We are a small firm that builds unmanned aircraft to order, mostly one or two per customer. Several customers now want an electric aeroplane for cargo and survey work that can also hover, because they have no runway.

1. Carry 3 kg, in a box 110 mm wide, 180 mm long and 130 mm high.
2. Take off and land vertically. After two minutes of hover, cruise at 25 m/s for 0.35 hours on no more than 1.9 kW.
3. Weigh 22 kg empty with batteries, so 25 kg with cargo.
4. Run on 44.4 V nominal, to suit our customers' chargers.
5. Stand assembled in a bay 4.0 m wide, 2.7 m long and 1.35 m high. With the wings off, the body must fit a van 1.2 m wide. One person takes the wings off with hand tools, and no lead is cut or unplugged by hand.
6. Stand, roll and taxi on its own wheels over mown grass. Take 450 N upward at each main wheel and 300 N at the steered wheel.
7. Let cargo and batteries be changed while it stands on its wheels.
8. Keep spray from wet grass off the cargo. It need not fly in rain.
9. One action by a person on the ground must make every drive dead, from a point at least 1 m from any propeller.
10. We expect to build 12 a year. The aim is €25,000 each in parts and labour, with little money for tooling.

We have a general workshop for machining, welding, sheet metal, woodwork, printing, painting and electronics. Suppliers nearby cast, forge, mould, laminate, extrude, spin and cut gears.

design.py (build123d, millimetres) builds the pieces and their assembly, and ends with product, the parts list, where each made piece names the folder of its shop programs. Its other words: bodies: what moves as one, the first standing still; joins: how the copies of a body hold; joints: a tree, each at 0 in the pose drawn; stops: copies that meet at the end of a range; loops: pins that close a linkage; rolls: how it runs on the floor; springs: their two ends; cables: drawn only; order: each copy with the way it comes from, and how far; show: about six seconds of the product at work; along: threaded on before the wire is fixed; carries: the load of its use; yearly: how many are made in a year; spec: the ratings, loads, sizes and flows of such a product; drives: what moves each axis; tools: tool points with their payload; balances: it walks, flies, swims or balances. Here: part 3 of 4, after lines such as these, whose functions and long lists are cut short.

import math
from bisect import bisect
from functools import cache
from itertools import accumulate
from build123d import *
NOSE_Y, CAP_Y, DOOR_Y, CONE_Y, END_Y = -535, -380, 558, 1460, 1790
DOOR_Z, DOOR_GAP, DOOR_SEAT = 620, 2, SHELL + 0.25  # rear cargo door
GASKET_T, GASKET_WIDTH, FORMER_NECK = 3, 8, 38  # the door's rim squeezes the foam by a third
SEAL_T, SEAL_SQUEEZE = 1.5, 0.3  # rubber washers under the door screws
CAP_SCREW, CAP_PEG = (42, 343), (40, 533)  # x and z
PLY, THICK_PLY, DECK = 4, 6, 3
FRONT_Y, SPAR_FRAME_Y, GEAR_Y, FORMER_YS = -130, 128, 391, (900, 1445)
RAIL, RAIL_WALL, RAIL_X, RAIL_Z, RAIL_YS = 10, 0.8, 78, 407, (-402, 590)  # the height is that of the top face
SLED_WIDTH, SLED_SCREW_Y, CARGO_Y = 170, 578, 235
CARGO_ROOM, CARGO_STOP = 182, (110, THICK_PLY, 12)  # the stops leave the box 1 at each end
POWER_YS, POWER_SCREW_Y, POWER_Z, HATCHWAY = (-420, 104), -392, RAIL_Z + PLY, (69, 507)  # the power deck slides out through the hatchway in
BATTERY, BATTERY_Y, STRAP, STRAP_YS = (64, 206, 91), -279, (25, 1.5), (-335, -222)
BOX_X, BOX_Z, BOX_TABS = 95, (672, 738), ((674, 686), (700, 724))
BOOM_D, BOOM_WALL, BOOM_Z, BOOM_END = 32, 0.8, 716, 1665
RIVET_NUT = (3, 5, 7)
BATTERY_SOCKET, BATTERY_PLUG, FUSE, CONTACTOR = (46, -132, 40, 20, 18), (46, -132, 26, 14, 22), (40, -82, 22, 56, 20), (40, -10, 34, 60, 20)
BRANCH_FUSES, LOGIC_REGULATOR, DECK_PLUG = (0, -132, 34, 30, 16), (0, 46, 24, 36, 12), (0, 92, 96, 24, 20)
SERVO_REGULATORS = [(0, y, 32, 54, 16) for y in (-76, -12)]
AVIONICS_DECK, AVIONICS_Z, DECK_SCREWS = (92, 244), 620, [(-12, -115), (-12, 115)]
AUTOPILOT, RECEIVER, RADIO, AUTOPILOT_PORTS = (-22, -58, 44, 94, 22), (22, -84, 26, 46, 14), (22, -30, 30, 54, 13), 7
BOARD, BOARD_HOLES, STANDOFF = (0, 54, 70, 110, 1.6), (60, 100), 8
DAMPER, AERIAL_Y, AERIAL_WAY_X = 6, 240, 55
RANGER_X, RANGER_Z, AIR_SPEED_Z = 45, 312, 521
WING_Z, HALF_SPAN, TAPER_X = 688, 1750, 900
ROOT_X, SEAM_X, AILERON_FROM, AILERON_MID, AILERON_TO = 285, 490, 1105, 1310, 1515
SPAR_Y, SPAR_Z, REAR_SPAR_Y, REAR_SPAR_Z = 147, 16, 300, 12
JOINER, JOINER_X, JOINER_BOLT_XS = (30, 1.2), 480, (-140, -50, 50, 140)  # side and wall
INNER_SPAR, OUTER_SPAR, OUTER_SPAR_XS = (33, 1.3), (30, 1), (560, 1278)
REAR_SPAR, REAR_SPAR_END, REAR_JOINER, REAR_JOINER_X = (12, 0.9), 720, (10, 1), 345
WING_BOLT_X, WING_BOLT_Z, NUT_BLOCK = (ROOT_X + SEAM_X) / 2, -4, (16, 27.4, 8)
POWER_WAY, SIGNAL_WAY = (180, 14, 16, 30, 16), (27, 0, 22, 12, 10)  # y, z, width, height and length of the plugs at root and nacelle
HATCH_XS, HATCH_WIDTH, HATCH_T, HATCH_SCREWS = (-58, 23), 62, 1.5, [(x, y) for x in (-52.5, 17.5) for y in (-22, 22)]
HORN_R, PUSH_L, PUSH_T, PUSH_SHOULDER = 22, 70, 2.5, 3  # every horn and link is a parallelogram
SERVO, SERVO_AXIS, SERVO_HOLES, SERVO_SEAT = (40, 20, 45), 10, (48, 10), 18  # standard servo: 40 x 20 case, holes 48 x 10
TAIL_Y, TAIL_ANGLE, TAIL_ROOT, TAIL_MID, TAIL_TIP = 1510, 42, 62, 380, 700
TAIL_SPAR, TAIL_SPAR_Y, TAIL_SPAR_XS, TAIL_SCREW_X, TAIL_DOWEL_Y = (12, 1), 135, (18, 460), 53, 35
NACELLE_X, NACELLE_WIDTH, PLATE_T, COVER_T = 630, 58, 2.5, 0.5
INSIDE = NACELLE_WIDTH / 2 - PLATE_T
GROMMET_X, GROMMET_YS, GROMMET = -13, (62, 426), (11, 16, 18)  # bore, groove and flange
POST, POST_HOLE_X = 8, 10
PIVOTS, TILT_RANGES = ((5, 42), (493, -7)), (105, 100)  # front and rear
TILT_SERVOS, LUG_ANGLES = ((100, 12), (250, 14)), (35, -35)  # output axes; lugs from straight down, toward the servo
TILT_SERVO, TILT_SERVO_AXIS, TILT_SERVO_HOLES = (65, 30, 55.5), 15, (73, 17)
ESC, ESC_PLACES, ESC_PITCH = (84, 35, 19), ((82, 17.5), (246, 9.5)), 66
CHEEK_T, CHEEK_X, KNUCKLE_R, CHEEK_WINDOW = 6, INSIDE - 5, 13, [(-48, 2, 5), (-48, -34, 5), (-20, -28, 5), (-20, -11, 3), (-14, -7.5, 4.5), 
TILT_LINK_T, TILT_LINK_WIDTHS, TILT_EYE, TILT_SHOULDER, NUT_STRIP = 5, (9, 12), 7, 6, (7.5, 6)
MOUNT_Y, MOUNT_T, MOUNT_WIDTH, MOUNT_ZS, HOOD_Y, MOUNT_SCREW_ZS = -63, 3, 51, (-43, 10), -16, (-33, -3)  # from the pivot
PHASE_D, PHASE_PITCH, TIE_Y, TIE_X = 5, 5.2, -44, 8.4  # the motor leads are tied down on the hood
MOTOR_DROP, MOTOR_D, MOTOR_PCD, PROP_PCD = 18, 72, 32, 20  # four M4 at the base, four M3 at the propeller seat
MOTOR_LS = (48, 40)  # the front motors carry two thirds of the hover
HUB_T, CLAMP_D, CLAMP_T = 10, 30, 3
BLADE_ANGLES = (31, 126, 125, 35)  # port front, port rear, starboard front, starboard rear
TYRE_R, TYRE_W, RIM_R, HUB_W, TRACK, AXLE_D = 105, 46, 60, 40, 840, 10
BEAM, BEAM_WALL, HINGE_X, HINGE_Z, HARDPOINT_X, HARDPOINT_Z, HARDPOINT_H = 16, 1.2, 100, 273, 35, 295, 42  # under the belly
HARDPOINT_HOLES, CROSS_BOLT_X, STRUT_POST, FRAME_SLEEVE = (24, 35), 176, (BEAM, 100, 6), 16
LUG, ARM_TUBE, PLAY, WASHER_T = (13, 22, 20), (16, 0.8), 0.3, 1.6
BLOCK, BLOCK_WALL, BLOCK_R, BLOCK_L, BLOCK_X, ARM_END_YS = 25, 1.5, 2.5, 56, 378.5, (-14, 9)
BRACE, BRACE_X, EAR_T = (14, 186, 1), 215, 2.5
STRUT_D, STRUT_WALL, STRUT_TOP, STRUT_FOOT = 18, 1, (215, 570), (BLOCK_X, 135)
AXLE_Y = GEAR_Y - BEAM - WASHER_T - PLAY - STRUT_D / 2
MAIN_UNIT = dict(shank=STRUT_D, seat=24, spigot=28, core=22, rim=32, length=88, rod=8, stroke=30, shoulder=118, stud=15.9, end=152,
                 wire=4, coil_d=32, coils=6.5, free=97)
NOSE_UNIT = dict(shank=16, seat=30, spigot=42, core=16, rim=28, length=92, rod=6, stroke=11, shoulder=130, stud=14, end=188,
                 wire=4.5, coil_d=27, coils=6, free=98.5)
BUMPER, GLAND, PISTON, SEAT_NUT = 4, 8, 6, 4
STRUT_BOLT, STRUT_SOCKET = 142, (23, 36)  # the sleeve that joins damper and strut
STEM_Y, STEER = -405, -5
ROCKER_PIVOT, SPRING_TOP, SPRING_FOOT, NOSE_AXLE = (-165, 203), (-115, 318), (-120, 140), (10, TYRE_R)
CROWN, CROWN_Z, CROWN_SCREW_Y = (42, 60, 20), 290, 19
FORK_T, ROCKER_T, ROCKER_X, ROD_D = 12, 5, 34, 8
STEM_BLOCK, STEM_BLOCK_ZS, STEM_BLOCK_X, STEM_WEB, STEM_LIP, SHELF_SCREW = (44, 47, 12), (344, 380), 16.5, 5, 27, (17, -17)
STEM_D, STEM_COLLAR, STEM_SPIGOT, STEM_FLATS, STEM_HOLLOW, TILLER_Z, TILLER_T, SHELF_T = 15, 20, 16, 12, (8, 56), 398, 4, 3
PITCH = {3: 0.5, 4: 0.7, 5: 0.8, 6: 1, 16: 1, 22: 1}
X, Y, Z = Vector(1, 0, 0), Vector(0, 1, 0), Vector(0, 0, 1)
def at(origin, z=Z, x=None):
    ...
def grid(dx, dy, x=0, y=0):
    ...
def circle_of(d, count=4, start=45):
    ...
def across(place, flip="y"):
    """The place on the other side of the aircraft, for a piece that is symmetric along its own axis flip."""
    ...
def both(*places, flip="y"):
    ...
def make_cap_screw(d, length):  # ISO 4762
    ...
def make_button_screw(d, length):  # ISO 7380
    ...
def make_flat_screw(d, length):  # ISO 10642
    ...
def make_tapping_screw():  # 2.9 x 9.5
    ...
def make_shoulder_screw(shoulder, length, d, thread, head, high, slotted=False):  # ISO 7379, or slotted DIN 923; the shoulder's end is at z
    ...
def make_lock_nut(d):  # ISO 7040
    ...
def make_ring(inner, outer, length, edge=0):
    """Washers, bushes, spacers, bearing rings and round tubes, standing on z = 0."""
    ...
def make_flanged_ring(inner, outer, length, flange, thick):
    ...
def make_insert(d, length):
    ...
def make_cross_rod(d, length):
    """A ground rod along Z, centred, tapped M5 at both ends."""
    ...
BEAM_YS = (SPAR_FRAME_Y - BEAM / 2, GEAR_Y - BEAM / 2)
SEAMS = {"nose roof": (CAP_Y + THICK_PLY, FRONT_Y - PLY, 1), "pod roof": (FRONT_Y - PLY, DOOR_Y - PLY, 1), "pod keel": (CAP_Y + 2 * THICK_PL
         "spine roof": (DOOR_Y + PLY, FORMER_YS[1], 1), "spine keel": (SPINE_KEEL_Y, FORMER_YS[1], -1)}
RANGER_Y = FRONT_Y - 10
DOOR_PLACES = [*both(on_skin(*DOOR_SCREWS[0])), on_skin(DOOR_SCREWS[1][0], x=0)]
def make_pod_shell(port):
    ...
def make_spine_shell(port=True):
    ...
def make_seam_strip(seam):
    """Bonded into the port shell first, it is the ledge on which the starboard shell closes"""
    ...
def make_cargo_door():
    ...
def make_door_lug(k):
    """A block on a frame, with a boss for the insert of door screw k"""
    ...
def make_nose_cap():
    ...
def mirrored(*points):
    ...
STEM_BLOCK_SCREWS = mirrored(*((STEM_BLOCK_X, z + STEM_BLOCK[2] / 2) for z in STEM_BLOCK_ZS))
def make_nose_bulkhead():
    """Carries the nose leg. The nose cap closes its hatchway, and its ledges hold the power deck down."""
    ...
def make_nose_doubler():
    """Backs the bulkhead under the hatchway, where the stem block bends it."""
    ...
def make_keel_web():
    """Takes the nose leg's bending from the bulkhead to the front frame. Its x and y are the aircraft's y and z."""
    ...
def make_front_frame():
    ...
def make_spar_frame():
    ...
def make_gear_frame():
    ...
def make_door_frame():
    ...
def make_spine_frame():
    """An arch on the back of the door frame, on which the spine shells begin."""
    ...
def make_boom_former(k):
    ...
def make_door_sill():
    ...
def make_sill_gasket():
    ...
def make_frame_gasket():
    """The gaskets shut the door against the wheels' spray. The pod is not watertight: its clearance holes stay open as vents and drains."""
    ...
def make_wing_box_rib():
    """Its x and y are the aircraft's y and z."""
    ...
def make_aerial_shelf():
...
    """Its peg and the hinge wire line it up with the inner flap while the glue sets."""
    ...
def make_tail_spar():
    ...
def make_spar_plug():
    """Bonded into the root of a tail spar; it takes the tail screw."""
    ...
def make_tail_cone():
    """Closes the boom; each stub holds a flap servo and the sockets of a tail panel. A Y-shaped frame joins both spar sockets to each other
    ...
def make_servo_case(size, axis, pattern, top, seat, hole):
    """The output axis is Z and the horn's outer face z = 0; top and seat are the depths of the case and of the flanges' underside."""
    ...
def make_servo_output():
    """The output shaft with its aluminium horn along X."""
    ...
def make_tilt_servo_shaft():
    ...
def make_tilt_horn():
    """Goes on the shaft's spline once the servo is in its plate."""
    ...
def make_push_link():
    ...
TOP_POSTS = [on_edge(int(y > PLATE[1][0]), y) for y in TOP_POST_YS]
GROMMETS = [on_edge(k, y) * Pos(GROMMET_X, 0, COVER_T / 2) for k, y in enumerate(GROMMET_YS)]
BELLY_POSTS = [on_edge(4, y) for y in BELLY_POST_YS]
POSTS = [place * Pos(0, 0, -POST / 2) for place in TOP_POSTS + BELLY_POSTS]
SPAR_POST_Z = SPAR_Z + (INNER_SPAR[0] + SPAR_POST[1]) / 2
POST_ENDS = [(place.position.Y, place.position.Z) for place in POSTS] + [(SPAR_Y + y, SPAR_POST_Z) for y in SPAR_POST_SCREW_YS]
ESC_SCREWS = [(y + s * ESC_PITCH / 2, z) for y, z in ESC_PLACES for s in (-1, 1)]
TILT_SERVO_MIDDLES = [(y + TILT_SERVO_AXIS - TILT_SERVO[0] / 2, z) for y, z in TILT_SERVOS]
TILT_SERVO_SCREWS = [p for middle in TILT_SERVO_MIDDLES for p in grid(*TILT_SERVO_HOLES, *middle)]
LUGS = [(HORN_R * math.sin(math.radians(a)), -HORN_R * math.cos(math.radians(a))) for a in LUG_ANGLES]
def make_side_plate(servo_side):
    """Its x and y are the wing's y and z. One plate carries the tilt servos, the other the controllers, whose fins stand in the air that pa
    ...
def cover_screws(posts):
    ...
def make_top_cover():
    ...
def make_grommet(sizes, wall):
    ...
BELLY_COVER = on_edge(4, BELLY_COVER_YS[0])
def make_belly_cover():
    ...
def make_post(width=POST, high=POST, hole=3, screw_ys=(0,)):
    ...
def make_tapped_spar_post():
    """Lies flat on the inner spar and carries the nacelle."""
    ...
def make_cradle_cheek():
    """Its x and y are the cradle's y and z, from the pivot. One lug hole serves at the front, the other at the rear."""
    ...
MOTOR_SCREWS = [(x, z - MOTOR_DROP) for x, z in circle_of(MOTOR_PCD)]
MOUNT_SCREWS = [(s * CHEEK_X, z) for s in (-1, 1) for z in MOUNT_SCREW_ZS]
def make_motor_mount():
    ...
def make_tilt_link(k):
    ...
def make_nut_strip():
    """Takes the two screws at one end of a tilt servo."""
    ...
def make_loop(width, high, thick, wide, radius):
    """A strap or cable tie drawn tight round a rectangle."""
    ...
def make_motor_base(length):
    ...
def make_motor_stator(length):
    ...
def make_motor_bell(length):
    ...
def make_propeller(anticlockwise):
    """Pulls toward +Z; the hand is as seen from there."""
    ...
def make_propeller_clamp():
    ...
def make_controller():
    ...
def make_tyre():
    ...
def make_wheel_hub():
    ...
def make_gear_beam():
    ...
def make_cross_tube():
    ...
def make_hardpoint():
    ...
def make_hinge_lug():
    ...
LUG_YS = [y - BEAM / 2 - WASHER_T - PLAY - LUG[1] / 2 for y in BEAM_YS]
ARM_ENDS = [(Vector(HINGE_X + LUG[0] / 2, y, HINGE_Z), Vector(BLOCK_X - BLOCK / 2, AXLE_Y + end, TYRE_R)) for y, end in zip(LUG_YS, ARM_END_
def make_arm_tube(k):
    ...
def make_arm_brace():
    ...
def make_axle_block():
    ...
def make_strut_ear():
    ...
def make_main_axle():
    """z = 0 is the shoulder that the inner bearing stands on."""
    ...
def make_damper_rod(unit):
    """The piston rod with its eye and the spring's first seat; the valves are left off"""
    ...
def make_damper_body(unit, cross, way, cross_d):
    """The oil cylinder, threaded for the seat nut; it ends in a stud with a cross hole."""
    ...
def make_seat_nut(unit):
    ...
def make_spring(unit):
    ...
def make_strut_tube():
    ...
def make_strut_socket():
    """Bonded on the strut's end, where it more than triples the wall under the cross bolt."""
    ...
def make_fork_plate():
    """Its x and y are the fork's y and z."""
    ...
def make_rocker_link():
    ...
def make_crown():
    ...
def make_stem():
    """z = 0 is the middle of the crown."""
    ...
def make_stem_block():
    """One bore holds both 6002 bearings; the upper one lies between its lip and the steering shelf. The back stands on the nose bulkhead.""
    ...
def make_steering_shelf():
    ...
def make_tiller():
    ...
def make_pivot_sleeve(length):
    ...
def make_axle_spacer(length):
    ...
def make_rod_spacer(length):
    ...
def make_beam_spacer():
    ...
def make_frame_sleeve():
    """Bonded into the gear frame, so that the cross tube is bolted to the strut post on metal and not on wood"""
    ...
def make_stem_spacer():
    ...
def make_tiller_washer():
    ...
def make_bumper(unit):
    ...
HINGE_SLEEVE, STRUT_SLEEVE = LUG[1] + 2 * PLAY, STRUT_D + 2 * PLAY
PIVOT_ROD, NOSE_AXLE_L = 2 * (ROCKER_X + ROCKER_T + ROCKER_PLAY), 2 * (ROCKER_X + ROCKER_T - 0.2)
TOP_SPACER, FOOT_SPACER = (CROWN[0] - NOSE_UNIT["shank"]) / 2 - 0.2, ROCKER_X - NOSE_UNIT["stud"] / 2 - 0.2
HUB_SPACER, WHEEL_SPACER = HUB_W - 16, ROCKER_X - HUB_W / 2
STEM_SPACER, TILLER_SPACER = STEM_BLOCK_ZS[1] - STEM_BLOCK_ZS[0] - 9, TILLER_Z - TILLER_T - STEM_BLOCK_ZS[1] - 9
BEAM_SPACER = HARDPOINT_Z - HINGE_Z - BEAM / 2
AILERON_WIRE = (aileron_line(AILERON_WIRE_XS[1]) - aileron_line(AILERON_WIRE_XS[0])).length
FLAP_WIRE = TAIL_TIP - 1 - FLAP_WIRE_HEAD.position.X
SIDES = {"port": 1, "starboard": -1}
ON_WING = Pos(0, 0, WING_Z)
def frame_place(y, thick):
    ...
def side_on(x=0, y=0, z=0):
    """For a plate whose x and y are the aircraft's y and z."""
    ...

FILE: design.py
def wing_place(bed, port=True):
    return ON_WING * bed.inverse() if port else across(ON_WING * bed.inverse(), "x")


def sideways(half, y=0, z=0, out=1):
    """Two places, half to each side, that look out (1) or in (-1)."""
    return [at((s * half, y, z), X * s * out) for s in (1, -1)]


def wing_plugs(way, out, *xs):
    """The places of plug halves at the joints xs, which look out (1) or in (-1)."""
    return [at((s * x, way[0], WING_Z + way[1]), X * s * out, Y * s * out) for s in (1, -1) for x in xs]


def on_deck(unit):
    return Pos(*unit[:2], POWER_Z)


def on_panel(x, y, z=0):
    return at((y, DOOR_Y + DECK + z, AVIONICS_Z + x), Y, Z)


PLUG_XS = (ROOT_X, MIDDLE_XS[1], OUTER_XS[0])  # the power ends at the second, and only the aileron's lead passes the third
DECK_SOCKET = at((0, SPAR_FRAME_Y, POWER_Z + DECK_PLUG[4] / 2), -Y, X)
RIVET_NUTS = [at((x, y, RAIL_Z), -Z) for x, y in mirrored((RAIL_X, POWER_SCREW_Y), (RAIL_X, SLED_SCREW_Y))]  # Z points into the rail

NACELLES = [Pos(s * NACELLE_X, 0, WING_Z) for s in SIDES.values()]
MOTORS = [f"{side} {end}" for side in SIDES for end in ("front", "rear")]
CRADLES = [nacelle * Pos(0, *pivot) * Rot(0, 0, 180 * k) for nacelle in NACELLES for k, pivot in enumerate(PIVOTS)]
THRUST_WAYS = [-Y, Y] * 2  # from each pivot to its propeller
STATORS = [cradle * at((0, MOUNT_Y, -MOTOR_DROP), -Y, X) for cradle in CRADLES]
BLADE_WAYS = [X.rotate(Axis.Y, -angle) for angle in BLADE_ANGLES]
ROTORS = [at(stator.position, way, blade) for stator, way, blade in zip(STATORS, THRUST_WAYS, BLADE_WAYS)]
PROPELLERS = [at(stator.position + way * (length + HUB_T / 2), -Y, blade) for stator, way, blade, length in zip(STATORS, THRUST_WAYS, BLADE_WAYS, MOTOR_LS * 2)]
PROPELLER_SEATS = [rotor * Pos(0, 0, length) for rotor, length in zip(ROTORS, MOTOR_LS * 2)]
LINK_X = CHEEK_X - CHEEK_T / 2
TILT_ARMS = [Vector(0, s * y, z) for s, (y, z) in zip((1, -1), LUGS)] * 2
TILT_AXES = [(nacelle * Pos(LINK_X, *servo)).position for nacelle in NACELLES for servo in TILT_SERVOS]
TILT_ENDS = [(cradle.position + X * LINK_X + arm, axis + arm) for cradle, axis, arm in zip(CRADLES, TILT_AXES, TILT_ARMS)]
TILT_HORNS = [at(axis, -X, arm) for axis, arm in zip(TILT_AXES, TILT_ARMS)]
TILT_SEAT = NACELLE_WIDTH / 2 + 3 - LINK_X

TAIL_SPARS = both(PANEL * at((TAIL_SPAR_XS[0], TAIL_SPAR_Y, 0), X, Y))

FORK_FRAME = Pos(0, STEM_Y, 0) * Rot(0, 0, STEER)
FORK_X = X.rotate(Axis.Z, STEER)
NOSE_SPRING_WAY = Vector(0, *SPRING_FOOT) - Vector(0, *SPRING_TOP)
NOSE_SPRING = FORK_FRAME * at((0, *SPRING_TOP), NOSE_SPRING_WAY, X.cross(NOSE_SPRING_WAY))
STEM_SEATS = [Pos(0, STEM_Y, z) for z in STEM_BLOCK_ZS]

# Each small servo drives through a parallelogram. Its frame lies on the driven axis, in the horns' outer face, with Z along the axis and X along the horns.
SURFACES = ["port aileron", "starboard aileron", "port flap", "starboard flap", "nose steering"]
DRIVEN = [*both(ON_WING * AILERON_DRIVE * at((0, 0, 0), X, -Z)), *both(PANEL * FLAP_DRIVE * at((0, 0, 0), X, -Z)), Pos(0, STEM_Y, TILLER_Z) * Rot(0, 0, STEER)]
SERVOS = [*both(ON_WING * HATCH * at((0, SERVO[0] / 2 - SERVO_AXIS, SERVO[1] / 2), X, Y)), *both(PANEL * FLAP_DRIVE * at((0, -PUSH_L, 0), X, Y)),
          at((0, STEM_Y - PUSH_L, TILLER_Z), Z, -Y)]
HORNS = [Location(servo.position, driven.orientation) for servo, driven in zip(SERVOS, DRIVEN)]
PUSH_ENDS = [[place * Pos(HORN_R, 0, 0) for place in pair] for pair in zip(DRIVEN, HORNS)]
SERVO_SCREWS = [[servo * Pos(x, y, 3 - SERVO_SEAT) for x, y in grid(*SERVO_HOLES, SERVO_AXIS - SERVO[0] / 2)] for servo in SERVOS]

STRUT_WAY = (Vector(STRUT_TOP[0], 0, STRUT_TOP[1]) - Vector(STRUT_FOOT[0], 0, STRUT_FOOT[1])).normalized()
STRUT = at((STRUT_FOOT[0], AXLE_Y, STRUT_FOOT[1]), STRUT_WAY, Y.cross(STRUT_WAY))
WHEELS = [*both(at((TRACK / 2, AXLE_Y, TYRE_R), X, Y), flip="z"), FORK_FRAME * at((0, *NOSE_AXLE), X, Y)]
MAIN_AXLE = at(((TRACK - HUB_W) / 2, AXLE_Y, TYRE_R), X, Y)
HINGES = [at((HINGE_X, y - HINGE_SLEEVE / 2, HINGE_Z), Y, X) for y in LUG_YS]
STRUT_EYES = [at((x, AXLE_Y - STRUT_SLEEVE / 2, z), Y, X) for x, z in (STRUT_TOP, STRUT_FOOT)]
HARDPOINTS = [Pos(s * HARDPOINT_X, y, HARDPOINT_Z) for y in BEAM_YS for s in (1, -1)]
BEAM_SLEEVES = [*(place for y in BEAM_YS for place in both(Pos(HARDPOINT_X, y, HINGE_Z), at((HINGE_X, y, HINGE_Z), Y))),
                *both(*(at((x, BEAM_YS[1], STRUT_TOP[1]), Y) for x in (CROSS_BOLT_X, STRUT_TOP[0])))]
ARM_NORMAL = (ARM_ENDS[1][1] - ARM_ENDS[1][0]).cross(Y).normalized()
BRACE_AT = sum((a + (b - a) * (BRACE_X - a.X) / (b.X - a.X) for a, b in ARM_ENDS), Vector()) / 2 + ARM_NORMAL * ARM_TUBE[0] / 2
FLIP = Rot(180, 0, 0)


def arm_tube_place(k):
    start, end = ARM_ENDS[k]
    way = (end - start).normalized()
    return at(start, way, way * way.X - X)


def link_place(driven, driving, axis):
    return at(driven + axis * 0.05, axis, driving - driven)


def z_of(place):
    return Plane(place).z_dir


def swing(pivot, moving, fixed, stroke):
    """Degrees that moving turns about pivot until it has come stroke nearer to fixed."""
    a, b, c = math.dist(pivot, moving), math.dist(pivot, fixed), math.dist(moving, fixed)
    return math.degrees(math.acos((a * a + b * b - c * c) / (2 * a * b)) - math.acos((a * a + b * b - (c - stroke) ** 2) / (2 * a * b)))


if __name__ == "__main__":
    cap, button, flat, ring = (cache(maker) for maker in (make_cap_screw, make_button_screw, make_flat_screw, make_ring))
    tapping, nut_m5, nut_m6 = make_tapping_screw(), make_lock_nut(5), make_lock_nut(6)
    washer_m5, washer_m6, wide_washer = ring(5.3, 10, 1), ring(6.4, 12, WASHER_T), ring(5.3, 15, 1.2)
    bush = ring(8.1, 10.06, LUG[1])  # as sold; pressed in, it closes to 8.03

    def copies(piece, places):
        return [place * piece for place in places]

    def inside(frames, *places):
        return [frame * place for frame in frames for place in places]

    def along(*zs):
        return [Pos(0, 0, z) for z in zs]

    assembly = Compound(children=[
        # Pod
        Pos() * make_pod_shell(True),  # Port pod shell-1
        Pos() * make_pod_shell(False),  # Starboard pod shell-1
        Pos() * make_spine_shell(),  # Port spine shell-1
        Pos() * make_spine_shell(False),  # Starboard spine shell-1
        Pos() * make_seam_strip("nose roof"),  # Nose roof strip-1
        Pos() * make_seam_strip("pod roof"),  # Pod roof strip-1
        Pos() * make_seam_strip("pod keel"),  # Pod keel strip-1
        Pos() * make_seam_strip("spine roof"),  # Spine roof strip-1
        Pos() * make_seam_strip("spine keel"),  # Spine keel strip-1
        Pos() * make_nose_cap(),  # Nose cap-1
        Pos() * make_tail_cone(),  # Tail cone-1
        Pos() * make_cargo_door(),  # Cargo door-1
        Pos() * make_door_lug(0),  # Port door lug-1
        Pos() * make_door_lug(1),  # Starboard door lug-1
        Pos() * make_door_lug(2),  # Keel door lug-1
        *copies(make_insert(4, 6), inside(DOOR_PLACES, *along(-DOOR_SEAT))),  # Door insert
        *copies(ring(4, 10, SEAL_T), inside(DOOR_PLACES, *along(-SEAL_SQUEEZE / 2))),  # Door washer
        *copies(button(4, 10), inside(DOOR_PLACES, *along(SEAL_T - SEAL_SQUEEZE))),  # Door screw
        *copies(make_flanged_ring(4, 5.5, 6.5, 14, 1), [at((x, CAP_Y + THICK_PLY + 1, z), -Y) for x, z in mirrored(CAP_SCREW)]),  # Nose cap nut
        *copies(cap(4, 12), [at((x, CAP_Y - 4.2, z), -Y) for x, z in mirrored(CAP_SCREW)]),  # Nose cap screw
        frame_place(CAP_Y, THICK_PLY) * make_nose_bulkhead(),  # Nose bulkhead-1
        frame_place(CAP_Y + THICK_PLY, THICK_PLY) * make_nose_doubler(),  # Nose doubler-1
        side_on() * make_keel_web(),  # Keel web-1
        frame_place(FRONT_Y, PLY) * make_front_frame(),  # Front frame-1
        frame_place(SPAR_FRAME_Y, PLY) * make_spar_frame(),  # Spar frame-1
        frame_place(GEAR_Y, PLY) * make_gear_frame(),  # Gear frame-1
        frame_place(DOOR_Y - PLY, PLY) * make_door_frame(),  # Door frame-1
        frame_place(DOOR_Y, PLY) * make_spine_frame(),  # Spine frame-1
        Pos(0, 0, DOOR_Z) * make_door_sill(),  # Door sill-1
        Pos(0, 0, DOOR_Z - GASKET_T) * make_sill_gasket(),  # Sill gasket-1
        frame_place(DOOR_Y, GASKET_T) * make_frame_gasket(),  # Frame gasket-1
        frame_place(FORMER_YS[0], PLY) * make_boom_former(0),  # Boom former-1
        frame_place(FORMER_YS[1], PLY) * make_boom_former(1),  # Tail former-1
        *copies(make_wing_box_rib(), [side_on(s * BOX_X) for s in (1, -1)]),  # Wing box rib
        *copies(make_rail(), [at((s * RAIL_X, 0, RAIL_Z - RAIL / 2), Z, Y) for s in (1, -1)]),  # Rail
        at((0, GEAR_Y, BOOM_Z), Y) * make_boom_tube(),  # Boom tube-1
        *copies(make_boom_collar(), [at((0, GEAR_Y + PLY, BOOM_Z), Y), at((0, DOOR_Y - PLY, BOOM_Z), -Y)]),  # Boom collar
        Pos(0, SPAR_Y, WING_Z + SPAR_Z) * make_wing_joiner(),  # Wing joiner-1
        *copies(make_crush_sleeve(JOINER, 5.5), [at((x, SPAR_Y, WING_Z + SPAR_Z), Y) for x in JOINER_BOLT_XS]),  # Joiner sleeve
        *copies(make_tapped_bar(NUT_BLOCK), both(Pos(WING_BOLT_X, SPAR_Y, WING_Z + SPAR_Z - JOINER[0] / 2 + JOINER[1]))),  # Nut block
        at((-REAR_JOINER_X, REAR_SPAR_Y, WING_Z + REAR_SPAR_Z), X) * make_rear_joiner(),  # Rear joiner-1

        *copies(make_joiner_nose(), [at((s * JOINER_X, SPAR_Y, WING_Z + SPAR_Z), X * s, Y) for s in (1, -1)]),  # Joiner nose
        *copies(make_rear_joiner_nose(), sideways(REAR_JOINER_X, REAR_SPAR_Y, WING_Z + REAR_SPAR_Z)),  # Rear joiner nose
        *copies(washer_m5, [at((x, SPAR_FRAME_Y, WING_Z + SPAR_Z), -Y) for x in JOINER_BOLT_XS]),  # Joiner washer
        *copies(cap(5, 45), [at((x, SPAR_FRAME_Y - 1, WING_Z + SPAR_Z), -Y) for x in JOINER_BOLT_XS]),  # Joiner bolt
        *copies(nut_m5, [at((x, SPAR_Y + JOINER[0] / 2, WING_Z + SPAR_Z), Y) for x in JOINER_BOLT_XS]),  # Joiner nut
        # Sled, supply and avionics
        Pos(0, 0, RAIL_Z) * make_sled(),  # Sled-1
        *copies(make_cargo_stop(), [Pos(0, CARGO_Y + s * (CARGO_ROOM + CARGO_STOP[1]) / 2, RAIL_Z + PLY) for s in (-1, 1)]),  # Cargo stop
        *copies(ring(*RIVET_NUT), RIVET_NUTS),  # Rivet nut
        *copies(cap(3, 10), inside(RIVET_NUTS, FLIP * Pos(0, 0, PLY))),  # Sled screw
        Pos(0, 0, RAIL_Z) * make_power_deck(),  # Power deck-1
        *copies(make_battery(), [Pos(s * BATTERY[0] / 2, BATTERY_Y, POWER_Z) for s in (1, -1)]),  # Battery
        *copies(make_loop(2 * BATTERY[0], BATTERY[2] + PLY, STRAP[1], STRAP[0], 2.5), [Pos(0, y, RAIL_Z + (PLY + BATTERY[2]) / 2) for y in STRAP_YS]),  # Battery strap
        *copies(make_battery_socket(), map(on_deck, twins(BATTERY_SOCKET))),  # Battery socket
        *copies(make_battery_plug(), inside(map(on_deck, twins(BATTERY_PLUG)), *along(BATTERY_SOCKET[4]))),  # Battery plug
        *copies(make_unit(FUSE, screwed=True), map(on_deck, twins(FUSE))),  # Main fuse
        *copies(make_unit(CONTACTOR, screwed=True), map(on_deck, twins(CONTACTOR))),  # Contactor
        on_deck(DECK_PLUG) * make_deck_plug(),  # Deck plug-1
        DECK_SOCKET * make_deck_socket(),  # Deck socket-1
        *copies(button(3, 10), [*(at((x, y, RAIL_Z), -Z) for unit in POWER_UNITS for x, y in unit_screws(unit)),
                                *(DECK_SOCKET * at((x, 0, -PLY), -Z) for x, _ in unit_screws(DECK_PLUG))]),  # Unit screw
        on_deck(BRANCH_FUSES) * make_unit(BRANCH_FUSES),  # Branch fuses-1
        *copies(make_unit(SERVO_REGULATORS[0]), map(on_deck, SERVO_REGULATORS)),  # Servo regulator
        on_deck(LOGIC_REGULATOR) * make_unit(LOGIC_REGULATOR),  # Avionics regulator-1
        ARMING * make_arming_socket(),  # Arming socket-1
        ARMING * make_arming_plug(),  # Arming plug-1
        on_panel(0, 0, -DECK) * make_avionics_deck(),  # Avionics deck-1
        *copies(make_flanged_ring(3, 4.5, PLY + 0.6, 11, 0.8), [on_panel(*screw, -DECK - PLY - 0.8) for screw in DECK_SCREWS]),  # Deck nut
        *copies(cap(3, 10), [on_panel(*screw) for screw in DECK_SCREWS]),  # Deck screw
        *copies(ring(0, 12, DAMPER), [on_panel(*pad) for pad in grid(AUTOPILOT[2] - 14, AUTOPILOT[3] - 14, *AUTOPILOT[:2])]),  # Damper
        on_panel(*AUTOPILOT[:2], DAMPER) * make_unit(AUTOPILOT, sockets=AUTOPILOT_PORTS),  # Autopilot-1
        on_panel(*RECEIVER[:2]) * make_unit(RECEIVER, sockets=3),  # Control receiver-1
        on_panel(*RADIO[:2]) * make_unit(RADIO, sockets=3),  # Telemetry radio-1
        *copies(make_standoff(), [on_panel(*screw) for screw in BOARD_SCREWS]),  # Standoff
        on_panel(*BOARD[:2], STANDOFF) * make_servo_board(),  # Servo board-1
        *copies(button(3, 6), [on_panel(*screw, z) * turn for z, turn in ((-DECK, FLIP), (STANDOFF + BOARD[4], Location())) for screw in BOARD_SCREWS]),  # Board screw
        Pos(0, AERIAL_Y, BOX_Z[1]) * make_aerial_shelf(),  # Aerial shelf-1
        Pos(0, AERIAL_Y, BOX_Z[1] + DECK) * make_satellite_receiver(),  # Satellite receiver-1
        Pos(RANGER_X, RANGER_Y, RANGER_Z) * make_height_sensor(),  # Height sensor-1
        at((0, CAP_Y, AIR_SPEED_Z), -Y, X) * make_unit((0, 0, 30, 20, 12)),  # Air speed sensor-1
        # Wings
        wing_place(on_bed(FAIRING_XS)) * make_root_fairing(True),  # Port root fairing-1
        wing_place(on_bed(FAIRING_XS), False) * make_root_fairing(False),  # Starboard root fairing-1
        *copies(make_straight_segment(INNER_XS, INNER_SPAR), both(wing_place(on_bed(INNER_XS)), flip="x")),  # Inner wing segment
        *copies(make_straight_segment(MIDDLE_XS, INNER_SPAR), both(wing_place(on_bed(MIDDLE_XS)), flip="x")),  # Middle wing segment
        *copies(make_straight_segment(OUTER_XS, OUTER_SPAR), both(wing_place(on_bed(OUTER_XS)), flip="x")),  # Outer wing segment
        wing_place(on_bed(TAPER_XS)) * make_tapered_segment(TAPER_XS, True),  # Port taper segment-1
        wing_place(on_bed(TAPER_XS), False) * make_tapered_segment(TAPER_XS, False),  # Starboard taper segment-1
        wing_place(on_bed(SERVO_XS)) * make_tapered_segment(SERVO_XS, True),  # Port servo segment-1
        wing_place(on_bed(SERVO_XS), False) * make_tapered_segment(SERVO_XS, False),  # Starboard servo segment-1
        wing_place(on_bed(COVE_XS)) * make_tapered_segment(COVE_XS, True),  # Port cove segment-1
        wing_place(on_bed(COVE_XS), False) * make_tapered_segment(COVE_XS, False),  # Starboard cove segment-1
        Pos(AILERON_TO, 0, WING_Z) * make_wing_tip(True),  # Port wing tip-1
        Pos(-AILERON_TO, 0, WING_Z) * make_wing_tip(False),  # Starboard wing tip-1
        *copies(make_inner_spar(), both(Pos(0, SPAR_Y, WING_Z + SPAR_Z))),  # Inner spar
        *copies(make_outer_spar(), both(Pos(0, SPAR_Y, WING_Z + SPAR_Z))),  # Outer spar
        *copies(make_crush_sleeve(OUTER_SPAR, 5.5), both(*(Pos(x, SPAR_Y, WING_Z + SPAR_Z) for x, _, _ in SPAR_BOLTS))),  # Spar sleeve
        *copies(make_rear_spar(), sideways(ROOT_X + 1, REAR_SPAR_Y, WING_Z + REAR_SPAR_Z)),  # Rear spar
        *copies(make_wing_plug(POWER_WAY, False), wing_plugs(POWER_WAY, 1, *PLUG_XS[:2])),  # Power socket
        *copies(make_wing_plug(POWER_WAY, True), wing_plugs(POWER_WAY, -1, *PLUG_XS[:2])),  # Power plug
        *copies(make_wing_plug(SIGNAL_WAY, False), wing_plugs(SIGNAL_WAY, 1, *PLUG_XS)),  # Signal socket
        *copies(make_wing_plug(SIGNAL_WAY, True), wing_plugs(SIGNAL_WAY, -1, *PLUG_XS)),  # Signal plug
        *copies(cap(5, 16), both(at((WING_BOLT_X, SPAR_Y, WING_Z + WING_BOLT_Z), -Z))),  # Wing bolt
        wing_place(AILERON_BED) * make_aileron(True),  # Port aileron-1
        wing_place(AILERON_BED, False) * make_aileron(False),  # Starboard aileron-1
        *copies(make_hinge_wire(AILERON_WIRE), both(ON_WING * WIRE_HEAD * Pos(0, 0, -AILERON_WIRE))),  # Aileron wire
        *copies(tapping, both(ON_WING * WIRE_SCREW)),  # Wire screw
        *copies(make_servo_hatch(), both(ON_WING * HATCH)),  # Servo hatch
        *copies(tapping, both(*(ON_WING * HATCH * at((x, y, -HATCH_T), -Z) for x, y in HATCH_SCREWS))),  # Hatch screw
        # Tail
        PANEL * make_tail_root_segment(True),  # Port tail root-1
        across(PANEL, "x") * make_tail_root_segment(False),  # Starboard tail root-1
        *copies(make_tail_tip_segment(), both(PANEL, flip="z")),  # Tail tip
        PANEL * make_inner_flap(True),  # Port inner flap-1
        across(PANEL, "x") * make_inner_flap(False),  # Starboard inner flap-1
        *copies(make_outer_flap(), both(PANEL, flip="z")),  # Outer flap
        *copies(make_tail_spar(), TAIL_SPARS),  # Tail spar
        *copies(make_spar_plug(), TAIL_SPARS),  # Spar plug
        *copies(ring(0, 6, 40, 0.6), both(PANEL * at((TAIL_ROOT - 20, TAIL_DOWEL_Y, 0), X))),  # Tail dowel
        *copies(make_hinge_wire(FLAP_WIRE), both(PANEL * FLAP_WIRE_HEAD * Pos(0, 0, -FLAP_WIRE))),  # Flap wire
        *copies(button(3, 16), both(PANEL * at((TAIL_SCREW_X, TAIL_SPAR_Y, -8.5), -Z))),  # Tail screw
        # Servos of the ailerons, the flaps and the steering
        *copies(make_servo_case(SERVO, SERVO_AXIS, SERVO_HOLES, 6.5, SERVO_SEAT, 3.4), SERVOS),  # Servo case
        *copies(make_servo_output(), HORNS),  # Servo output
        *copies(tapping, [place for screws in SERVO_SCREWS[:4] for place in screws]),  # Servo screw
        *copies(button(3, 6), SERVO_SCREWS[4]),  # Steering servo screw
        *copies(make_push_link(), [link_place(a.position, b.position, z_of(a)) for a, b in PUSH_ENDS]),  # Push link
        *copies(make_shoulder_screw(4, PUSH_SHOULDER, 3, 4.5, 7, 1.8, True), [end for ends in PUSH_ENDS for end in ends]),  # Push link pin
        *copies(make_insert(3, 4), [ends[0] for ends in PUSH_ENDS[:4]]),  # Horn insert
        # Nacelles
        *copies(make_side_plate(True), inside(NACELLES, side_on(INSIDE))),  # Servo plate
        *copies(make_side_plate(False), inside(NACELLES, side_on(-NACELLE_WIDTH / 2))),  # Controller plate
        *copies(make_post(), inside(NACELLES, *POSTS)),  # Post
        *copies(make_tapped_spar_post(), inside(NACELLES, Pos(0, SPAR_Y, SPAR_POST_Z))),  # Tapped spar post
        *copies(flat(3, 10), inside(NACELLES, *(at((s * NACELLE_WIDTH / 2, *end), X * s) for s in (1, -1) for end in POST_ENDS))),  # Post screw
        *copies(cap(5, 40), inside(NACELLES, *(at((s * POST_HOLE_X, SPAR_Y, SPAR_Z - OUTER_SPAR[0] / 2), -Z) for s in (1, -1)))),  # Nacelle bolt
        *copies(make_top_cover(), NACELLES),  # Top cover
        *copies(make_grommet(GROMMET, COVER_T), inside(NACELLES, *GROMMETS)),  # Grommet
        *copies(make_belly_cover(), inside(NACELLES, BELLY_COVER)),  # Belly cover
        *copies(button(3, 8), inside(NACELLES, *cover_screws(TOP_POSTS + BELLY_POSTS))),  # Cover screw
        *copies(make_controller(), inside(NACELLES, *(side_on(-INSIDE, *place) for place in ESC_PLACES))),  # Motor controller
        *copies(flat(3, 10), inside(NACELLES, *(at((-NACELLE_WIDTH / 2, *screw), -X) for screw in ESC_SCREWS))),  # Controller screw
        *copies(make_servo_case(TILT_SERVO, TILT_SERVO_AXIS, TILT_SERVO_HOLES, 7.5, TILT_SEAT, 4.4), [at(axis, -X, Y) for axis in TILT_AXES]),  # Tilt servo case
        *copies(make_tilt_servo_shaft(), TILT_HORNS),  # Tilt servo output
        *copies(make_tilt_horn(), TILT_HORNS),  # Tilt horn
        *copies(button(3, 8), inside(TILT_HORNS, *along(-1.8))),  # Tilt horn screw
        *copies(make_nut_strip(), inside(NACELLES, *(side_on(INSIDE, y + s * TILT_SERVO_HOLES[0] / 2, z) for y, z in TILT_SERVO_MIDDLES for s in (-1, 1)))),  # Nut strip
        *copies(button(4, 12), inside(NACELLES, *(at((LINK_X + TILT_SEAT, *screw), X) for screw in TILT_SERVO_SCREWS))),  # Tilt servo screw
        *copies(make_tilt_link(0), [link_place(*ends, -X) for ends in TILT_ENDS[::2]]),  # Front tilt link
        *copies(make_tilt_link(1), [link_place(*ends, -X) for ends in TILT_ENDS[1::2]]),  # Rear tilt link
        *copies(make_shoulder_screw(TILT_EYE, TILT_SHOULDER, 5, 7, 11, 2.7, True), [at(end, -X) for ends in TILT_ENDS for end in ends]),  # Tilt link pin
        *copies(make_cross_rod(ROD_D, 2 * INSIDE), [at(cradle.position, X) for cradle in CRADLES]),  # Tilt axle
        *copies(button(5, 12), [Pos(cradle.position) * place for cradle in CRADLES for place in sideways(NACELLE_WIDTH / 2)]),  # Tilt axle screw
        *copies(ring(8.1, 11, 0.5), [Pos(cradle.position) * place for cradle in CRADLES for place in sideways(INSIDE, out=-1)]),  # Tilt shim
        *copies(ring(8, 11.5, 6), [Pos(cradle.position) * place for cradle in CRADLES for place in sideways(INSIDE - 0.5, out=-1)]),  # Tilt bearing inner ring
        *copies(make_flanged_ring(11.6, 19, 6, 22, 1.5), [Pos(cradle.position) * place for cradle in CRADLES for place in sideways(INSIDE - 0.5, out=-1)]),  # Tilt bearing outer ring
        *copies(make_cradle_cheek(), [cradle * side_on(-way.Y * s * CHEEK_X) for cradle, way in zip(CRADLES, THRUST_WAYS) for s in (1, -1)]),  # Cradle cheek
        *copies(make_motor_mount(), CRADLES),  # Motor mount
        *copies(button(3, 10), inside(CRADLES, *(at((x, MOUNT_Y, z), -Y) for x, z in MOUNT_SCREWS))),  # Mount screw
        *copies(cap(4, 10), inside(CRADLES, *(at((x, MOUNT_Y + MOUNT_T, z), Y) for x, z in MOTOR_SCREWS))),  # Motor screw
        *copies(make_loop(2 * TIE_X - 1, MOUNT_T + PHASE_D + 0.2, 1, 2.5, 0.3), inside(CRADLES, Pos(0, TIE_Y, MOUNT_ZS[1] + (PHASE_D + 0.2 - MOUNT_T) / 2))),  # Cable tie
        *copies(make_motor_base(MOTOR_LS[0]), STATORS[::2]),  # Front motor base
        *copies(make_motor_stator(MOTOR_LS[0]), STATORS[::2]),  # Front motor stator
        *copies(make_motor_bell(MOTOR_LS[0]), ROTORS[::2]),  # Front motor bell
        *copies(ring(11.6, 19, 6), inside(STATORS[::2], *along(2, MOTOR_LS[0] - 15))),  # Front motor bearing outer ring
        *copies(ring(8, 11.5, 6), inside(STATORS[::2], *along(2, MOTOR_LS[0] - 15))),  # Front motor bearing inner ring
        *copies(make_motor_base(MOTOR_LS[1]), STATORS[1::2]),  # Motor base
        *copies(make_motor_stator(MOTOR_LS[1]), STATORS[1::2]),  # Motor stator
        *copies(make_motor_bell(MOTOR_LS[1]), ROTORS[1::2]),  # Motor bell
        *copies(ring(11.6, 19, 6), inside(STATORS[1::2], *along(2, MOTOR_LS[1] - 15))),  # Motor bearing outer ring
        *copies(ring(8, 11.5, 6), inside(STATORS[1::2], *along(2, MOTOR_LS[1] - 15))),  # Motor bearing inner ring
        *copies(make_propeller(False), [PROPELLERS[0], PROPELLERS[3]]),  # Clockwise propeller
        *copies(make_propeller(True), PROPELLERS[1:3]),  # Anticlockwise propeller
        *copies(make_propeller_clamp(), inside(PROPELLER_SEATS, *along(HUB_T))),  # Propeller clamp
        *copies(cap(3, 20), inside(PROPELLER_SEATS, *(Pos(x, y, HUB_T + CLAMP_T) for x, y in circle_of(PROP_PCD)))),  # Propeller screw
        # Main gear
        *copies(make_hardpoint(), HARDPOINTS),  # Hardpoint
        *copies(ring(4.3, 9, 0.8), inside(HARDPOINTS, *(at((0, BEAM / 2 + PLY, z), Y) for z in HARDPOINT_HOLES))),  # Hardpoint washer
        *copies(cap(4, 16), inside(HARDPOINTS, *(at((0, BEAM / 2 + PLY + 0.8, z), Y) for z in HARDPOINT_HOLES))),  # Hardpoint screw
        *copies(make_beam_spacer(), inside(HARDPOINTS, FLIP)),  # Beam spacer
        *copies(make_gear_beam(), [Pos(0, y, HINGE_Z) for y in BEAM_YS]),  # Gear beam
        *copies(cap(6, 40), inside(HARDPOINTS, at((0, 0, -BEAM_SPACER - BEAM), -Z))),  # Beam bolt
        Pos(0, BEAM_YS[1], STRUT_TOP[1]) * make_cross_tube(),  # Cross tube-1
        *copies(make_crush_sleeve((BEAM, BEAM_WALL), 6.6), BEAM_SLEEVES),  # Beam sleeve
        *copies(cap(5, 30), both(at((CROSS_BOLT_X, GEAR_Y - BEAM, STRUT_TOP[1]), -Y))),  # Cross tube bolt
        *copies(make_frame_sleeve(), both(at((CROSS_BOLT_X, GEAR_Y, STRUT_TOP[1]), Y))),  # Frame sleeve
        *copies(make_tapped_bar(STRUT_POST), both(at((CROSS_BOLT_X, GEAR_Y + PLY, STRUT_TOP[1]), Y, X))),  # Strut post
        *copies(make_hinge_lug(), both(*(Pos(HINGE_X, y, HINGE_Z) for y in LUG_YS))),  # Hinge lug
        *copies(bush, both(*inside(HINGES, *along(PLAY)))),  # Hinge bush
        *copies(make_pivot_sleeve(HINGE_SLEEVE), both(*HINGES)),  # Hinge sleeve
        *copies(washer_m6, both(*inside(HINGES, FLIP))),  # Hinge washer
        *copies(washer_m6, both(*inside(HINGES, *along(HINGE_SLEEVE)), STRUT_EYES[0] * Pos(0, 0, STRUT_SLEEVE))),  # Thrust washer
        *copies(cap(6, 50), both(*inside(HINGES, FLIP * Pos(0, 0, WASHER_T)))),  # Hinge bolt
        *copies(nut_m6, both(*inside(HINGES, *along(HINGE_SLEEVE + WASHER_T + BEAM)))),  # Hinge nut
        *copies(make_arm_tube(0), both(arm_tube_place(0))),  # Front arm tube
        *copies(make_arm_tube(1), both(arm_tube_place(1))),  # Rear arm tube
        *copies(make_arm_brace(), both(at(BRACE_AT, ARM_NORMAL, Y.cross(ARM_NORMAL)))),  # Arm brace
        *copies(make_axle_block(), both(side_on(BLOCK_X, AXLE_Y, TYRE_R) * Rot(90, 0, 0))),  # Axle block
        *copies(make_main_axle(), both(MAIN_AXLE)),  # Main axle
        *copies(make_strut_ear(), both(*(at((STRUT_FOOT[0], AXLE_Y + s * (STRUT_SLEEVE + EAR_T) / 2, STRUT_FOOT[1]), -Y, X) for s in (1, -1)), flip="x")),  # Strut ear
        *copies(make_damper_rod(MAIN_UNIT), both(STRUT)),  # Strut rod
        *copies(make_bumper(MAIN_UNIT), both(STRUT * Pos(0, 0, MAIN_UNIT["spigot"]))),  # Strut bumper
        *copies(make_damper_body(MAIN_UNIT, STRUT_BOLT, X, 5.2), both(STRUT)),  # Strut damper
        *copies(make_spring(MAIN_UNIT), both(STRUT * Pos(0, 0, MAIN_UNIT["seat"]))),  # Strut spring
        *copies(make_seat_nut(MAIN_UNIT), both(STRUT * Pos(0, 0, MAIN_UNIT["seat"] + MAIN_UNIT["length"]))),  # Strut seat nut
        *copies(make_strut_tube(), both(STRUT * Pos(0, 0, MAIN_UNIT["shoulder"]))),  # Strut tube
        *copies(make_strut_socket(), both(STRUT * Pos(0, 0, MAIN_UNIT["shoulder"]))),  # Strut socket
        *copies(cap(5, 30), both(STRUT * at((STRUT_SOCKET[0] / 2, 0, STRUT_BOLT), X))),  # Strut bolt
        *copies(nut_m5, both(STRUT * at((-STRUT_SOCKET[0] / 2, 0, STRUT_BOLT), -X))),  # Strut nut
        *copies(make_pivot_sleeve(STRUT_SLEEVE), both(*STRUT_EYES)),  # Strut sleeve
        *copies(cap(6, 45), both(STRUT_EYES[0] * FLIP)),  # Strut top bolt
        *copies(cap(6, 35), both(STRUT_EYES[1] * FLIP * Pos(0, 0, EAR_T))),  # Strut foot bolt
        *copies(nut_m6, both(*(eye * Pos(0, 0, STRUT_SLEEVE + grip) for eye, grip in zip(STRUT_EYES, (WASHER_T + BEAM, EAR_T))))),  # Strut eye nut
        # Wheels
        *copies(make_tyre(), WHEELS),  # Tyre
        *copies(make_wheel_hub(), WHEELS),  # Wheel hub
        *copies(ring(10, 15.1, 8), inside(WHEELS, *along(HUB_SPACER / 2, -HUB_W / 2))),  # Wheel bearing inner ring
        *copies(ring(15.2, 26, 8), inside(WHEELS, *along(HUB_SPACER / 2, -HUB_W / 2))),  # Wheel bearing outer ring
        *copies(make_axle_spacer(HUB_SPACER), inside(WHEELS, *along(-HUB_SPACER / 2))),  # Hub spacer
        *copies(wide_washer, [*both(MAIN_AXLE * Pos(0, 0, HUB_W)), *inside([FORK_FRAME], *sideways(ROCKER_X + ROCKER_T, *NOSE_AXLE))]),  # Axle washer
        *copies(button(5, 12), [*both(MAIN_AXLE * Pos(0, 0, HUB_W + 1.2)), *inside([FORK_FRAME], *sideways(ROCKER_X + ROCKER_T + 1.2, *NOSE_AXLE))]),  # Axle screw
        # Nose gear
        STEM_SEATS[0] * make_stem_block(),  # Stem block-1
        *copies(ring(15, 20.4, 9), STEM_SEATS),  # Stem bearing inner ring
        *copies(ring(20.5, 32, 9), STEM_SEATS),  # Stem bearing outer ring
        *copies(wide_washer, [at((x, CAP_Y + 2 * THICK_PLY, z), Y) for x, z in STEM_BLOCK_SCREWS]),  # Stem block washer
        *copies(cap(5, 20), [at((x, CAP_Y + 2 * THICK_PLY + 1.2, z), Y) for x, z in STEM_BLOCK_SCREWS]),  # Stem block screw
        Pos(0, STEM_Y, STEM_BLOCK_ZS[1]) * make_steering_shelf(),  # Steering shelf-1
        *copies(flat(3, 16), [Pos(x, STEM_Y + y, STEM_BLOCK_ZS[1] + STEM_BLOCK[2]) for x, y in mirrored(SHELF_SCREW)]),  # Shelf screw
        FORK_FRAME * Pos(0, 0, CROWN_Z) * make_stem(),  # Stem-1
        FORK_FRAME * Pos(0, 0, STEM_BLOCK_ZS[0] + 9) * make_stem_spacer(),  # Stem spacer-1
        FORK_FRAME * Pos(0, 0, TILLER_Z - TILLER_T - TILLER_SPACER) * make_tiller_washer(),  # Tiller washer-1
        DRIVEN[4] * make_tiller(),  # Tiller-1
        DRIVEN[4] * ring(6.4, 18, 1.6),  # Stem washer-1
        DRIVEN[4] * Pos(0, 0, 1.6) * button(6, 12),  # Stem screw-1
        FORK_FRAME * Pos(0, 0, CROWN_Z) * make_crown(),  # Crown-1
        FORK_FRAME * at((-20, 0, CROWN_Z), X) * ring(0, 5, 40, 0.5),  # Stem pin-1
        *copies(make_fork_plate(), [FORK_FRAME * side_on(s * (CROWN[0] + FORK_T) / 2) for s in (1, -1)]),  # Fork plate
        *copies(cap(5, 20), [FORK_FRAME * at((s * (CROWN[0] / 2 + FORK_T), y, z), X * s) for s in (1, -1) for y, z in mirrored((CROWN_SCREW_Y, CROWN_Z))]),  # Fork screw
        *copies(button(5, 20), inside([FORK_FRAME], *sideways(CROWN[0] / 2 + FORK_T, *SPRING_TOP))),  # Top rod screw
        FORK_FRAME * side_on(0, *SPRING_TOP) * make_cross_rod(ROD_D, CROWN[0]),  # Top rod-1
        *copies(make_rod_spacer(TOP_SPACER), inside([FORK_FRAME], *sideways(CROWN[0] / 2, *SPRING_TOP, -1))),  # Top spacer
        FORK_FRAME * side_on(0, *ROCKER_PIVOT) * make_cross_rod(ROD_D, PIVOT_ROD),  # Pivot rod-1
        *copies(wide_washer, inside([FORK_FRAME], *sideways(PIVOT_ROD / 2, *ROCKER_PIVOT))),  # Pivot washer

        *copies(cap(5, 12), inside([FORK_FRAME], *sideways(PIVOT_ROD / 2 + 1.2, *ROCKER_PIVOT))),  # Pivot screw
        *copies(make_rocker_link(), [FORK_FRAME * side_on(s * (ROCKER_X + ROCKER_T / 2)) for s in (1, -1)]),  # Rocker link
        *copies(make_flanged_ring(8.1, 10.06, ROCKER_T + 0.9, 15, 0.9), inside([FORK_FRAME], *sideways(ROCKER_X - 0.9, *ROCKER_PIVOT))),  # Rocker bush
        FORK_FRAME * side_on(0, *SPRING_FOOT) * make_cross_rod(ROD_D, 2 * ROCKER_X),  # Foot rod-1
        *copies(make_rod_spacer(FOOT_SPACER), inside([FORK_FRAME], *sideways(ROCKER_X, *SPRING_FOOT, -1))),  # Foot spacer
        *copies(button(5, 16), inside([FORK_FRAME], *sideways(ROCKER_X + ROCKER_T, *SPRING_FOOT))),  # Foot rod screw
        WHEELS[2] * make_cross_rod(AXLE_D, NOSE_AXLE_L),  # Nose axle-1
        *copies(make_axle_spacer(WHEEL_SPACER), inside([FORK_FRAME], *sideways(HUB_W / 2, *NOSE_AXLE))),  # Wheel spacer
        NOSE_SPRING * make_damper_rod(NOSE_UNIT),  # Nose spring rod-1
        NOSE_SPRING * Pos(0, 0, NOSE_UNIT["spigot"]) * make_bumper(NOSE_UNIT),  # Nose bumper-1
        NOSE_SPRING * make_damper_body(NOSE_UNIT, NOSE_SPRING_WAY.length, Y, ROD_D + 0.05),  # Nose damper-1
        NOSE_SPRING * Pos(0, 0, NOSE_UNIT["seat"]) * make_spring(NOSE_UNIT),  # Nose spring-1
        NOSE_SPRING * Pos(0, 0, NOSE_UNIT["seat"] + NOSE_UNIT["length"]) * make_seat_nut(NOSE_UNIT),  # Nose seat nut-1
    ])


# ================================================================ Product
def named(piece, *numbers):
    return [f"{piece}-{n}" for n in numbers]


def share(piece, k, count=1):
    """The copies of a piece that belong to the k-th (from 0) of several like assemblies."""
    return named(piece, *range(k * count + 1, (k + 1) * count + 1))


def every(piece, count):
    return share(piece, 0, count)


def put(names, way=None, travel=40):
    return {"put": [names] if isinstance(names, str) else names, **({"from": Vector(way).normalized(), "travel": travel} if way is not None else {})}


def group(name, order, way, travel):
    return [{"group": name, "steps": order}, put("@" + name, way, travel)]


def made(material, finish, *names):
    return {name: {"folder": name.lower().replace(" ", "_"), "material": material, "finish": finish} for name in names}


def standard(bought, *names, **more):
    return {name: {"bought": bought, **({"finish": "stainless steel"} if bought.startswith("ISO") else {}), **more} for name in names}


def threads(d, points, start, end, male=False):
    return [{"male": male, "d": d, "pitch": PITCH[d], "from": [x, y, start], "to": [x, y, end]} for x, y in points]


def power_unit(bought, unit, finish, grams):
    return {"bought": bought, "finish": finish, "grams": grams, "threads": threads(3, unit_screws((0, 0, *unit[2:])), 0, 7)}


def motor_parts(bought, name, length, base, stator, bell):
    case = {"bought": bought, "material": "aluminium 6061-T6", "finish": "#202126 paint"}
    return {f"{name} base": {**case, "grams": base, "threads": threads(4, circle_of(MOTOR_PCD), 0, 7)},
            f"{name} stator": {"bought": bought, "material": "copper", "finish": "copper", "grams": stator},
            f"{name} bell": {**case, "grams": bell, "threads": threads(3, circle_of(PROP_PCD), length, length - 8.5)},
            **standard(bought, f"{name} bearing inner ring", f"{name} bearing outer ring", material="bearing steel 100Cr6")}


def damper_parts(bought, unit, rod_name, name, finish, rod_grams, body_grams):
    seat = unit["seat"] + unit["length"]
    return {rod_name: {"bought": bought, "material": "alloy steel 42CrMo4", "finish": "chrome", "grams": rod_grams},
            f"{name} bumper": {"bought": bought, "material": "rubber NR", "finish": "black rubber"},
            f"{name} damper": {"bought": bought, "material": "aluminium 7075-T6", "finish": finish, "grams": body_grams,
                               "threads": threads(unit["core"], [(0, 0)], unit["shoulder"], seat - 12, True)},
            f"{name} seat nut": {"bought": f"spring seat nut M{unit['core']} x 1", "material": "aluminium 6061-T6", "finish": finish, "threads": threads(unit["core"], [(0, 0)], 0, SEAT_NUT)}}


WHITE, BRIGHT, BLACK = "#f2f2ee paint", "aluminium", "black plastic"
MOTOR = "brushless outrunner motor 72 x 40, 160 rpm/V, 44 V, 60 A, 75 A and 3300 W for 30 s"
FRONT_MOTOR = "brushless outrunner motor 72 x 48, 200 rpm/V, 25 milliohm, 44 V, 100 A, 123 A and 4700 W for 30 s"
BATTERY_CONNECTOR = "latching anti-spark connector, 2 poles, 60 V 200 A"
ARMING_KEY = "safety switch 60 V 2 A with pull-out key"
SMALL_SERVO = "servo 40 x 20, steel gears, sealed, magnetic encoder, 8.4 V 3 A, 2 N m holding, 4.4 N m stalled"
LARGE_SERVO = "servo 65 x 30 x 48, steel gears 300:1, sealed, magnetic encoder, 8.4 V 6 A, 10 N m holding, 15 N m stalled"
HANDED = ("root fairing", "taper segment", "servo segment", "cove segment", "wing tip", "aileron", "tail root", "inner flap")

pieces = {
    **made("ASA", WHITE, "Port pod shell", "Starboard pod shell", "Port spine shell", "Starboard spine shell", "Cargo door"),
    **made("ASA", "white plastic", *(f"{seam.capitalize()} strip" for seam in SEAMS)),
    **made("PA12", WHITE, "Nose cap", "Tail cone", "Inner wing segment", "Middle wing segment", "Outer wing segment", "Servo hatch", "Tail tip", "Outer flap",
           *(f"{side} {name}" for side in ("Port", "Starboard") for name in HANDED)),
    **made("PA12", "grey plastic", "Port door lug", "Starboard door lug", "Keel door lug", "Joiner nose", "Rear joiner nose"),
    **made("plywood", "plywood", "Nose bulkhead", "Front frame", "Spar frame", "Gear frame", "Door frame", "Spine frame", "Boom former", "Tail former", "Wing box rib",
           "Aerial shelf", "Avionics deck", "Power deck", "Sled", "Cargo stop", "Nose doubler", "Boom collar", "Door sill", "Keel web"),
    **made("foam", "#dcdcd8 rubber", "Frame gasket", "Sill gasket"),
    **made("aluminium 6061-T6", BRIGHT, "Rail", "Boom tube", "Rear joiner", "Inner spar", "Outer spar", "Rear spar", "Push link",
           "Joiner sleeve", "Spar sleeve", "Nut strip", "Strut post", "Nut block", "Beam sleeve", "Spar plug",
           "Servo plate", "Controller plate", "Post", "Frame sleeve", "Tapped spar post", "Front tilt link", "Rear tilt link", "Cradle cheek", "Hardpoint", "Beam spacer", "Gear beam", "Cross tube",
           "Strut socket", "Strut tube", "Hub spacer", "Wheel spacer", "Stem block", "Steering shelf", "Stem spacer", "Tiller washer", "Tiller", "Crown",
           "Fork plate", "Rocker link", "Top spacer", "Foot spacer"),
    **made("aluminium 6061-T6", "black paint", "Propeller clamp"),
    **made("aluminium 5052-H32", BRIGHT, "Top cover", "Belly cover", "Motor mount"),
    **made("aluminium 7075-T6", BRIGHT, "Wing joiner", "Tail spar", "Stem", "Tilt axle", "Nose axle"),
    **made("stainless steel 304", "stainless steel", "Aileron wire", "Flap wire", "Hinge lug", "Front arm tube", "Rear arm tube", "Arm brace", "Main axle"),
    **made("stainless steel 304", "black paint", "Axle block", "Strut ear"),
    **made("stainless steel 420", "stainless steel", "Hinge sleeve", "Strut sleeve", "Top rod", "Pivot rod", "Foot rod"),
    **made("spring steel", "black paint", "Strut spring"),
    **made("spring steel", "#b3182b paint", "Nose spring"),
    **made("FR4", "green", "Servo board"),
    **standard("ISO4762 M3x10", "Sled screw", "Deck screw"),
    **standard("ISO4762 M3x20", "Propeller screw", finish="blackened steel"),
    **standard("ISO4762 M4x10", "Motor screw"),
    **standard("ISO4762 M4x12", "Nose cap screw"),
    **standard("ISO4762 M4x16", "Hardpoint screw"),
    **standard("ISO4762 M5x12", "Pivot screw"),
    **standard("ISO4762 M5x16", "Wing bolt"),
    **standard("ISO4762 M5x20", "Stem block screw", "Fork screw"),
    **standard("ISO4762 M5x30", "Cross tube bolt", "Strut bolt"),
    **standard("ISO4762 M5x40", "Nacelle bolt"),
    **standard("ISO4762 M5x45", "Joiner bolt"),
    **standard("ISO4762 M6x35", "Strut foot bolt"),
    **standard("ISO4762 M6x40", "Beam bolt"),
    **standard("ISO4762 M6x45", "Strut top bolt"),
    **standard("ISO4762 M6x50", "Hinge bolt"),
    **standard("ISO7380 M3x6", "Board screw", "Steering servo screw"),
    **standard("ISO7380 M3x8", "Cover screw", "Tilt horn screw"),
    **standard("ISO7380 M3x10", "Mount screw", "Unit screw"),
    **standard("ISO7380 M3x16", "Tail screw"),
    **standard("ISO7380 M4x10", "Door screw"),
    **standard("ISO7380 M4x12", "Tilt servo screw"),
    **standard("ISO7380 M5x12", "Tilt axle screw", "Axle screw"),
    **standard("ISO7380 M5x16", "Foot rod screw"),
    **standard("ISO7380 M5x20", "Top rod screw"),
    **standard("ISO7380 M6x12", "Stem screw"),
    **standard("ISO10642 M3x10", "Post screw", "Controller screw"),
    **standard("ISO10642 M3x16", "Shelf screw"),
    **standard("TAPPING 2.9x9.5", "Hatch screw", "Servo screw", "Wire screw"),
    **standard("rivet nut M3, flush head, for a 5 hole", "Rivet nut", material="stainless steel 304", threads=threads(3, [(0, 0)], 0, RIVET_NUT[2])),  # drawn without its bulge
    **standard("ISO7040 M5", "Joiner nut", "Strut nut"),
    **standard("ISO7040 M6", "Hinge nut", "Strut eye nut"),
    **standard("ISO7089 M4", "Hardpoint washer"),
    **standard("ISO7089 M5", "Joiner washer"),
    **standard("ISO7089 M6", "Hinge washer", "Thrust washer"),
    **standard("DIN 9021 washer 5.3 x 15", "Axle washer", "Pivot washer", "Stem block washer", material="stainless steel 304"),
    **standard("DIN 9021 washer 6.4 x 18", "Stem washer", material="stainless steel 304"),
    **standard("shim washer 8 x 11 x 0.5", "Tilt shim", material="stainless steel 304"),
    **standard("sealing washer 4 x 10 x 1.5", "Door washer", material="rubber EPDM", finish="white rubber"),
    **standard("INSERT M3x4", "Horn insert"),
    **standard("INSERT M4x6", "Door insert"),
    **standard("pronged tee nut M4 for plywood", "Nose cap nut", material="stainless steel 304", threads=threads(4, [(0, 0)], 0, 6.5)),
    **standard("pronged tee nut M3 for plywood", "Deck nut", material="stainless steel 304", threads=threads(3, [(0, 0)], 0, PLY + 0.6)),
    **standard("ISO2338 5x40", "Stem pin"),
    **standard("ISO2338 6x40", "Tail dowel"),
    **standard("DIN 923 shoulder screw M3 x 3", "Push link pin", material="stainless steel 304", threads=threads(3, [(0, 0)], 0, -4.5, True)),
    **standard("DIN 923 shoulder screw M5 x 6, class 8.8, zinc plated", "Tilt link pin", material="bolt steel 23MnB4", threads=threads(5, [(0, 0)], 0, -7, True)),
    **damper_parts("oil damper 22 x 30 stroke, 500 N s/m, with rebound cushion", MAIN_UNIT, "Strut rod", "Strut", BRIGHT, 48, 58),
    **damper_parts("oil damper 16 x 11 stroke, 1800 N s/m, with rebound cushion", NOSE_UNIT, "Nose spring rod", "Nose", "black paint", 38, 58),
    **standard("hexagon standoff M3 x 8", "Standoff", material="brass C360", threads=threads(3, [(0, 0)], 0, STANDOFF)),
    **standard("plain bush 8 x 10 x 22", "Hinge bush", material="acetal (POM)", finish=BLACK),
    **standard("flanged plain bush 8 x 10 x 6", "Rocker bush", material="acetal (POM)", finish="grey plastic"),
    **standard("BEARING 6000-2RS", "Wheel bearing inner ring", "Wheel bearing outer ring", material="bearing steel 100Cr6"),
    **standard("BEARING 6002-2RS", "Stem bearing inner ring", "Stem bearing outer ring", material="bearing steel 100Cr6"),
    **standard("flanged ball bearing F698-2RS 8 x 19 x 6", "Tilt bearing inner ring", "Tilt bearing outer ring", material="bearing steel 100Cr6"),
    "Tyre": {"bought": "pneumatic wheel 210 x 46", "material": "rubber NR", "finish": "#1c1d22 rubber", "grams": 270},
    "Wheel hub": {"bought": "pneumatic wheel 210 x 46", "material": "aluminium A380", "finish": "#3a3b40 paint", "grams": 130},
    **motor_parts(FRONT_MOTOR, "Front motor", MOTOR_LS[0], 60, 335, 180),
    **motor_parts(MOTOR, "Motor", MOTOR_LS[1], 55, 235, 150),
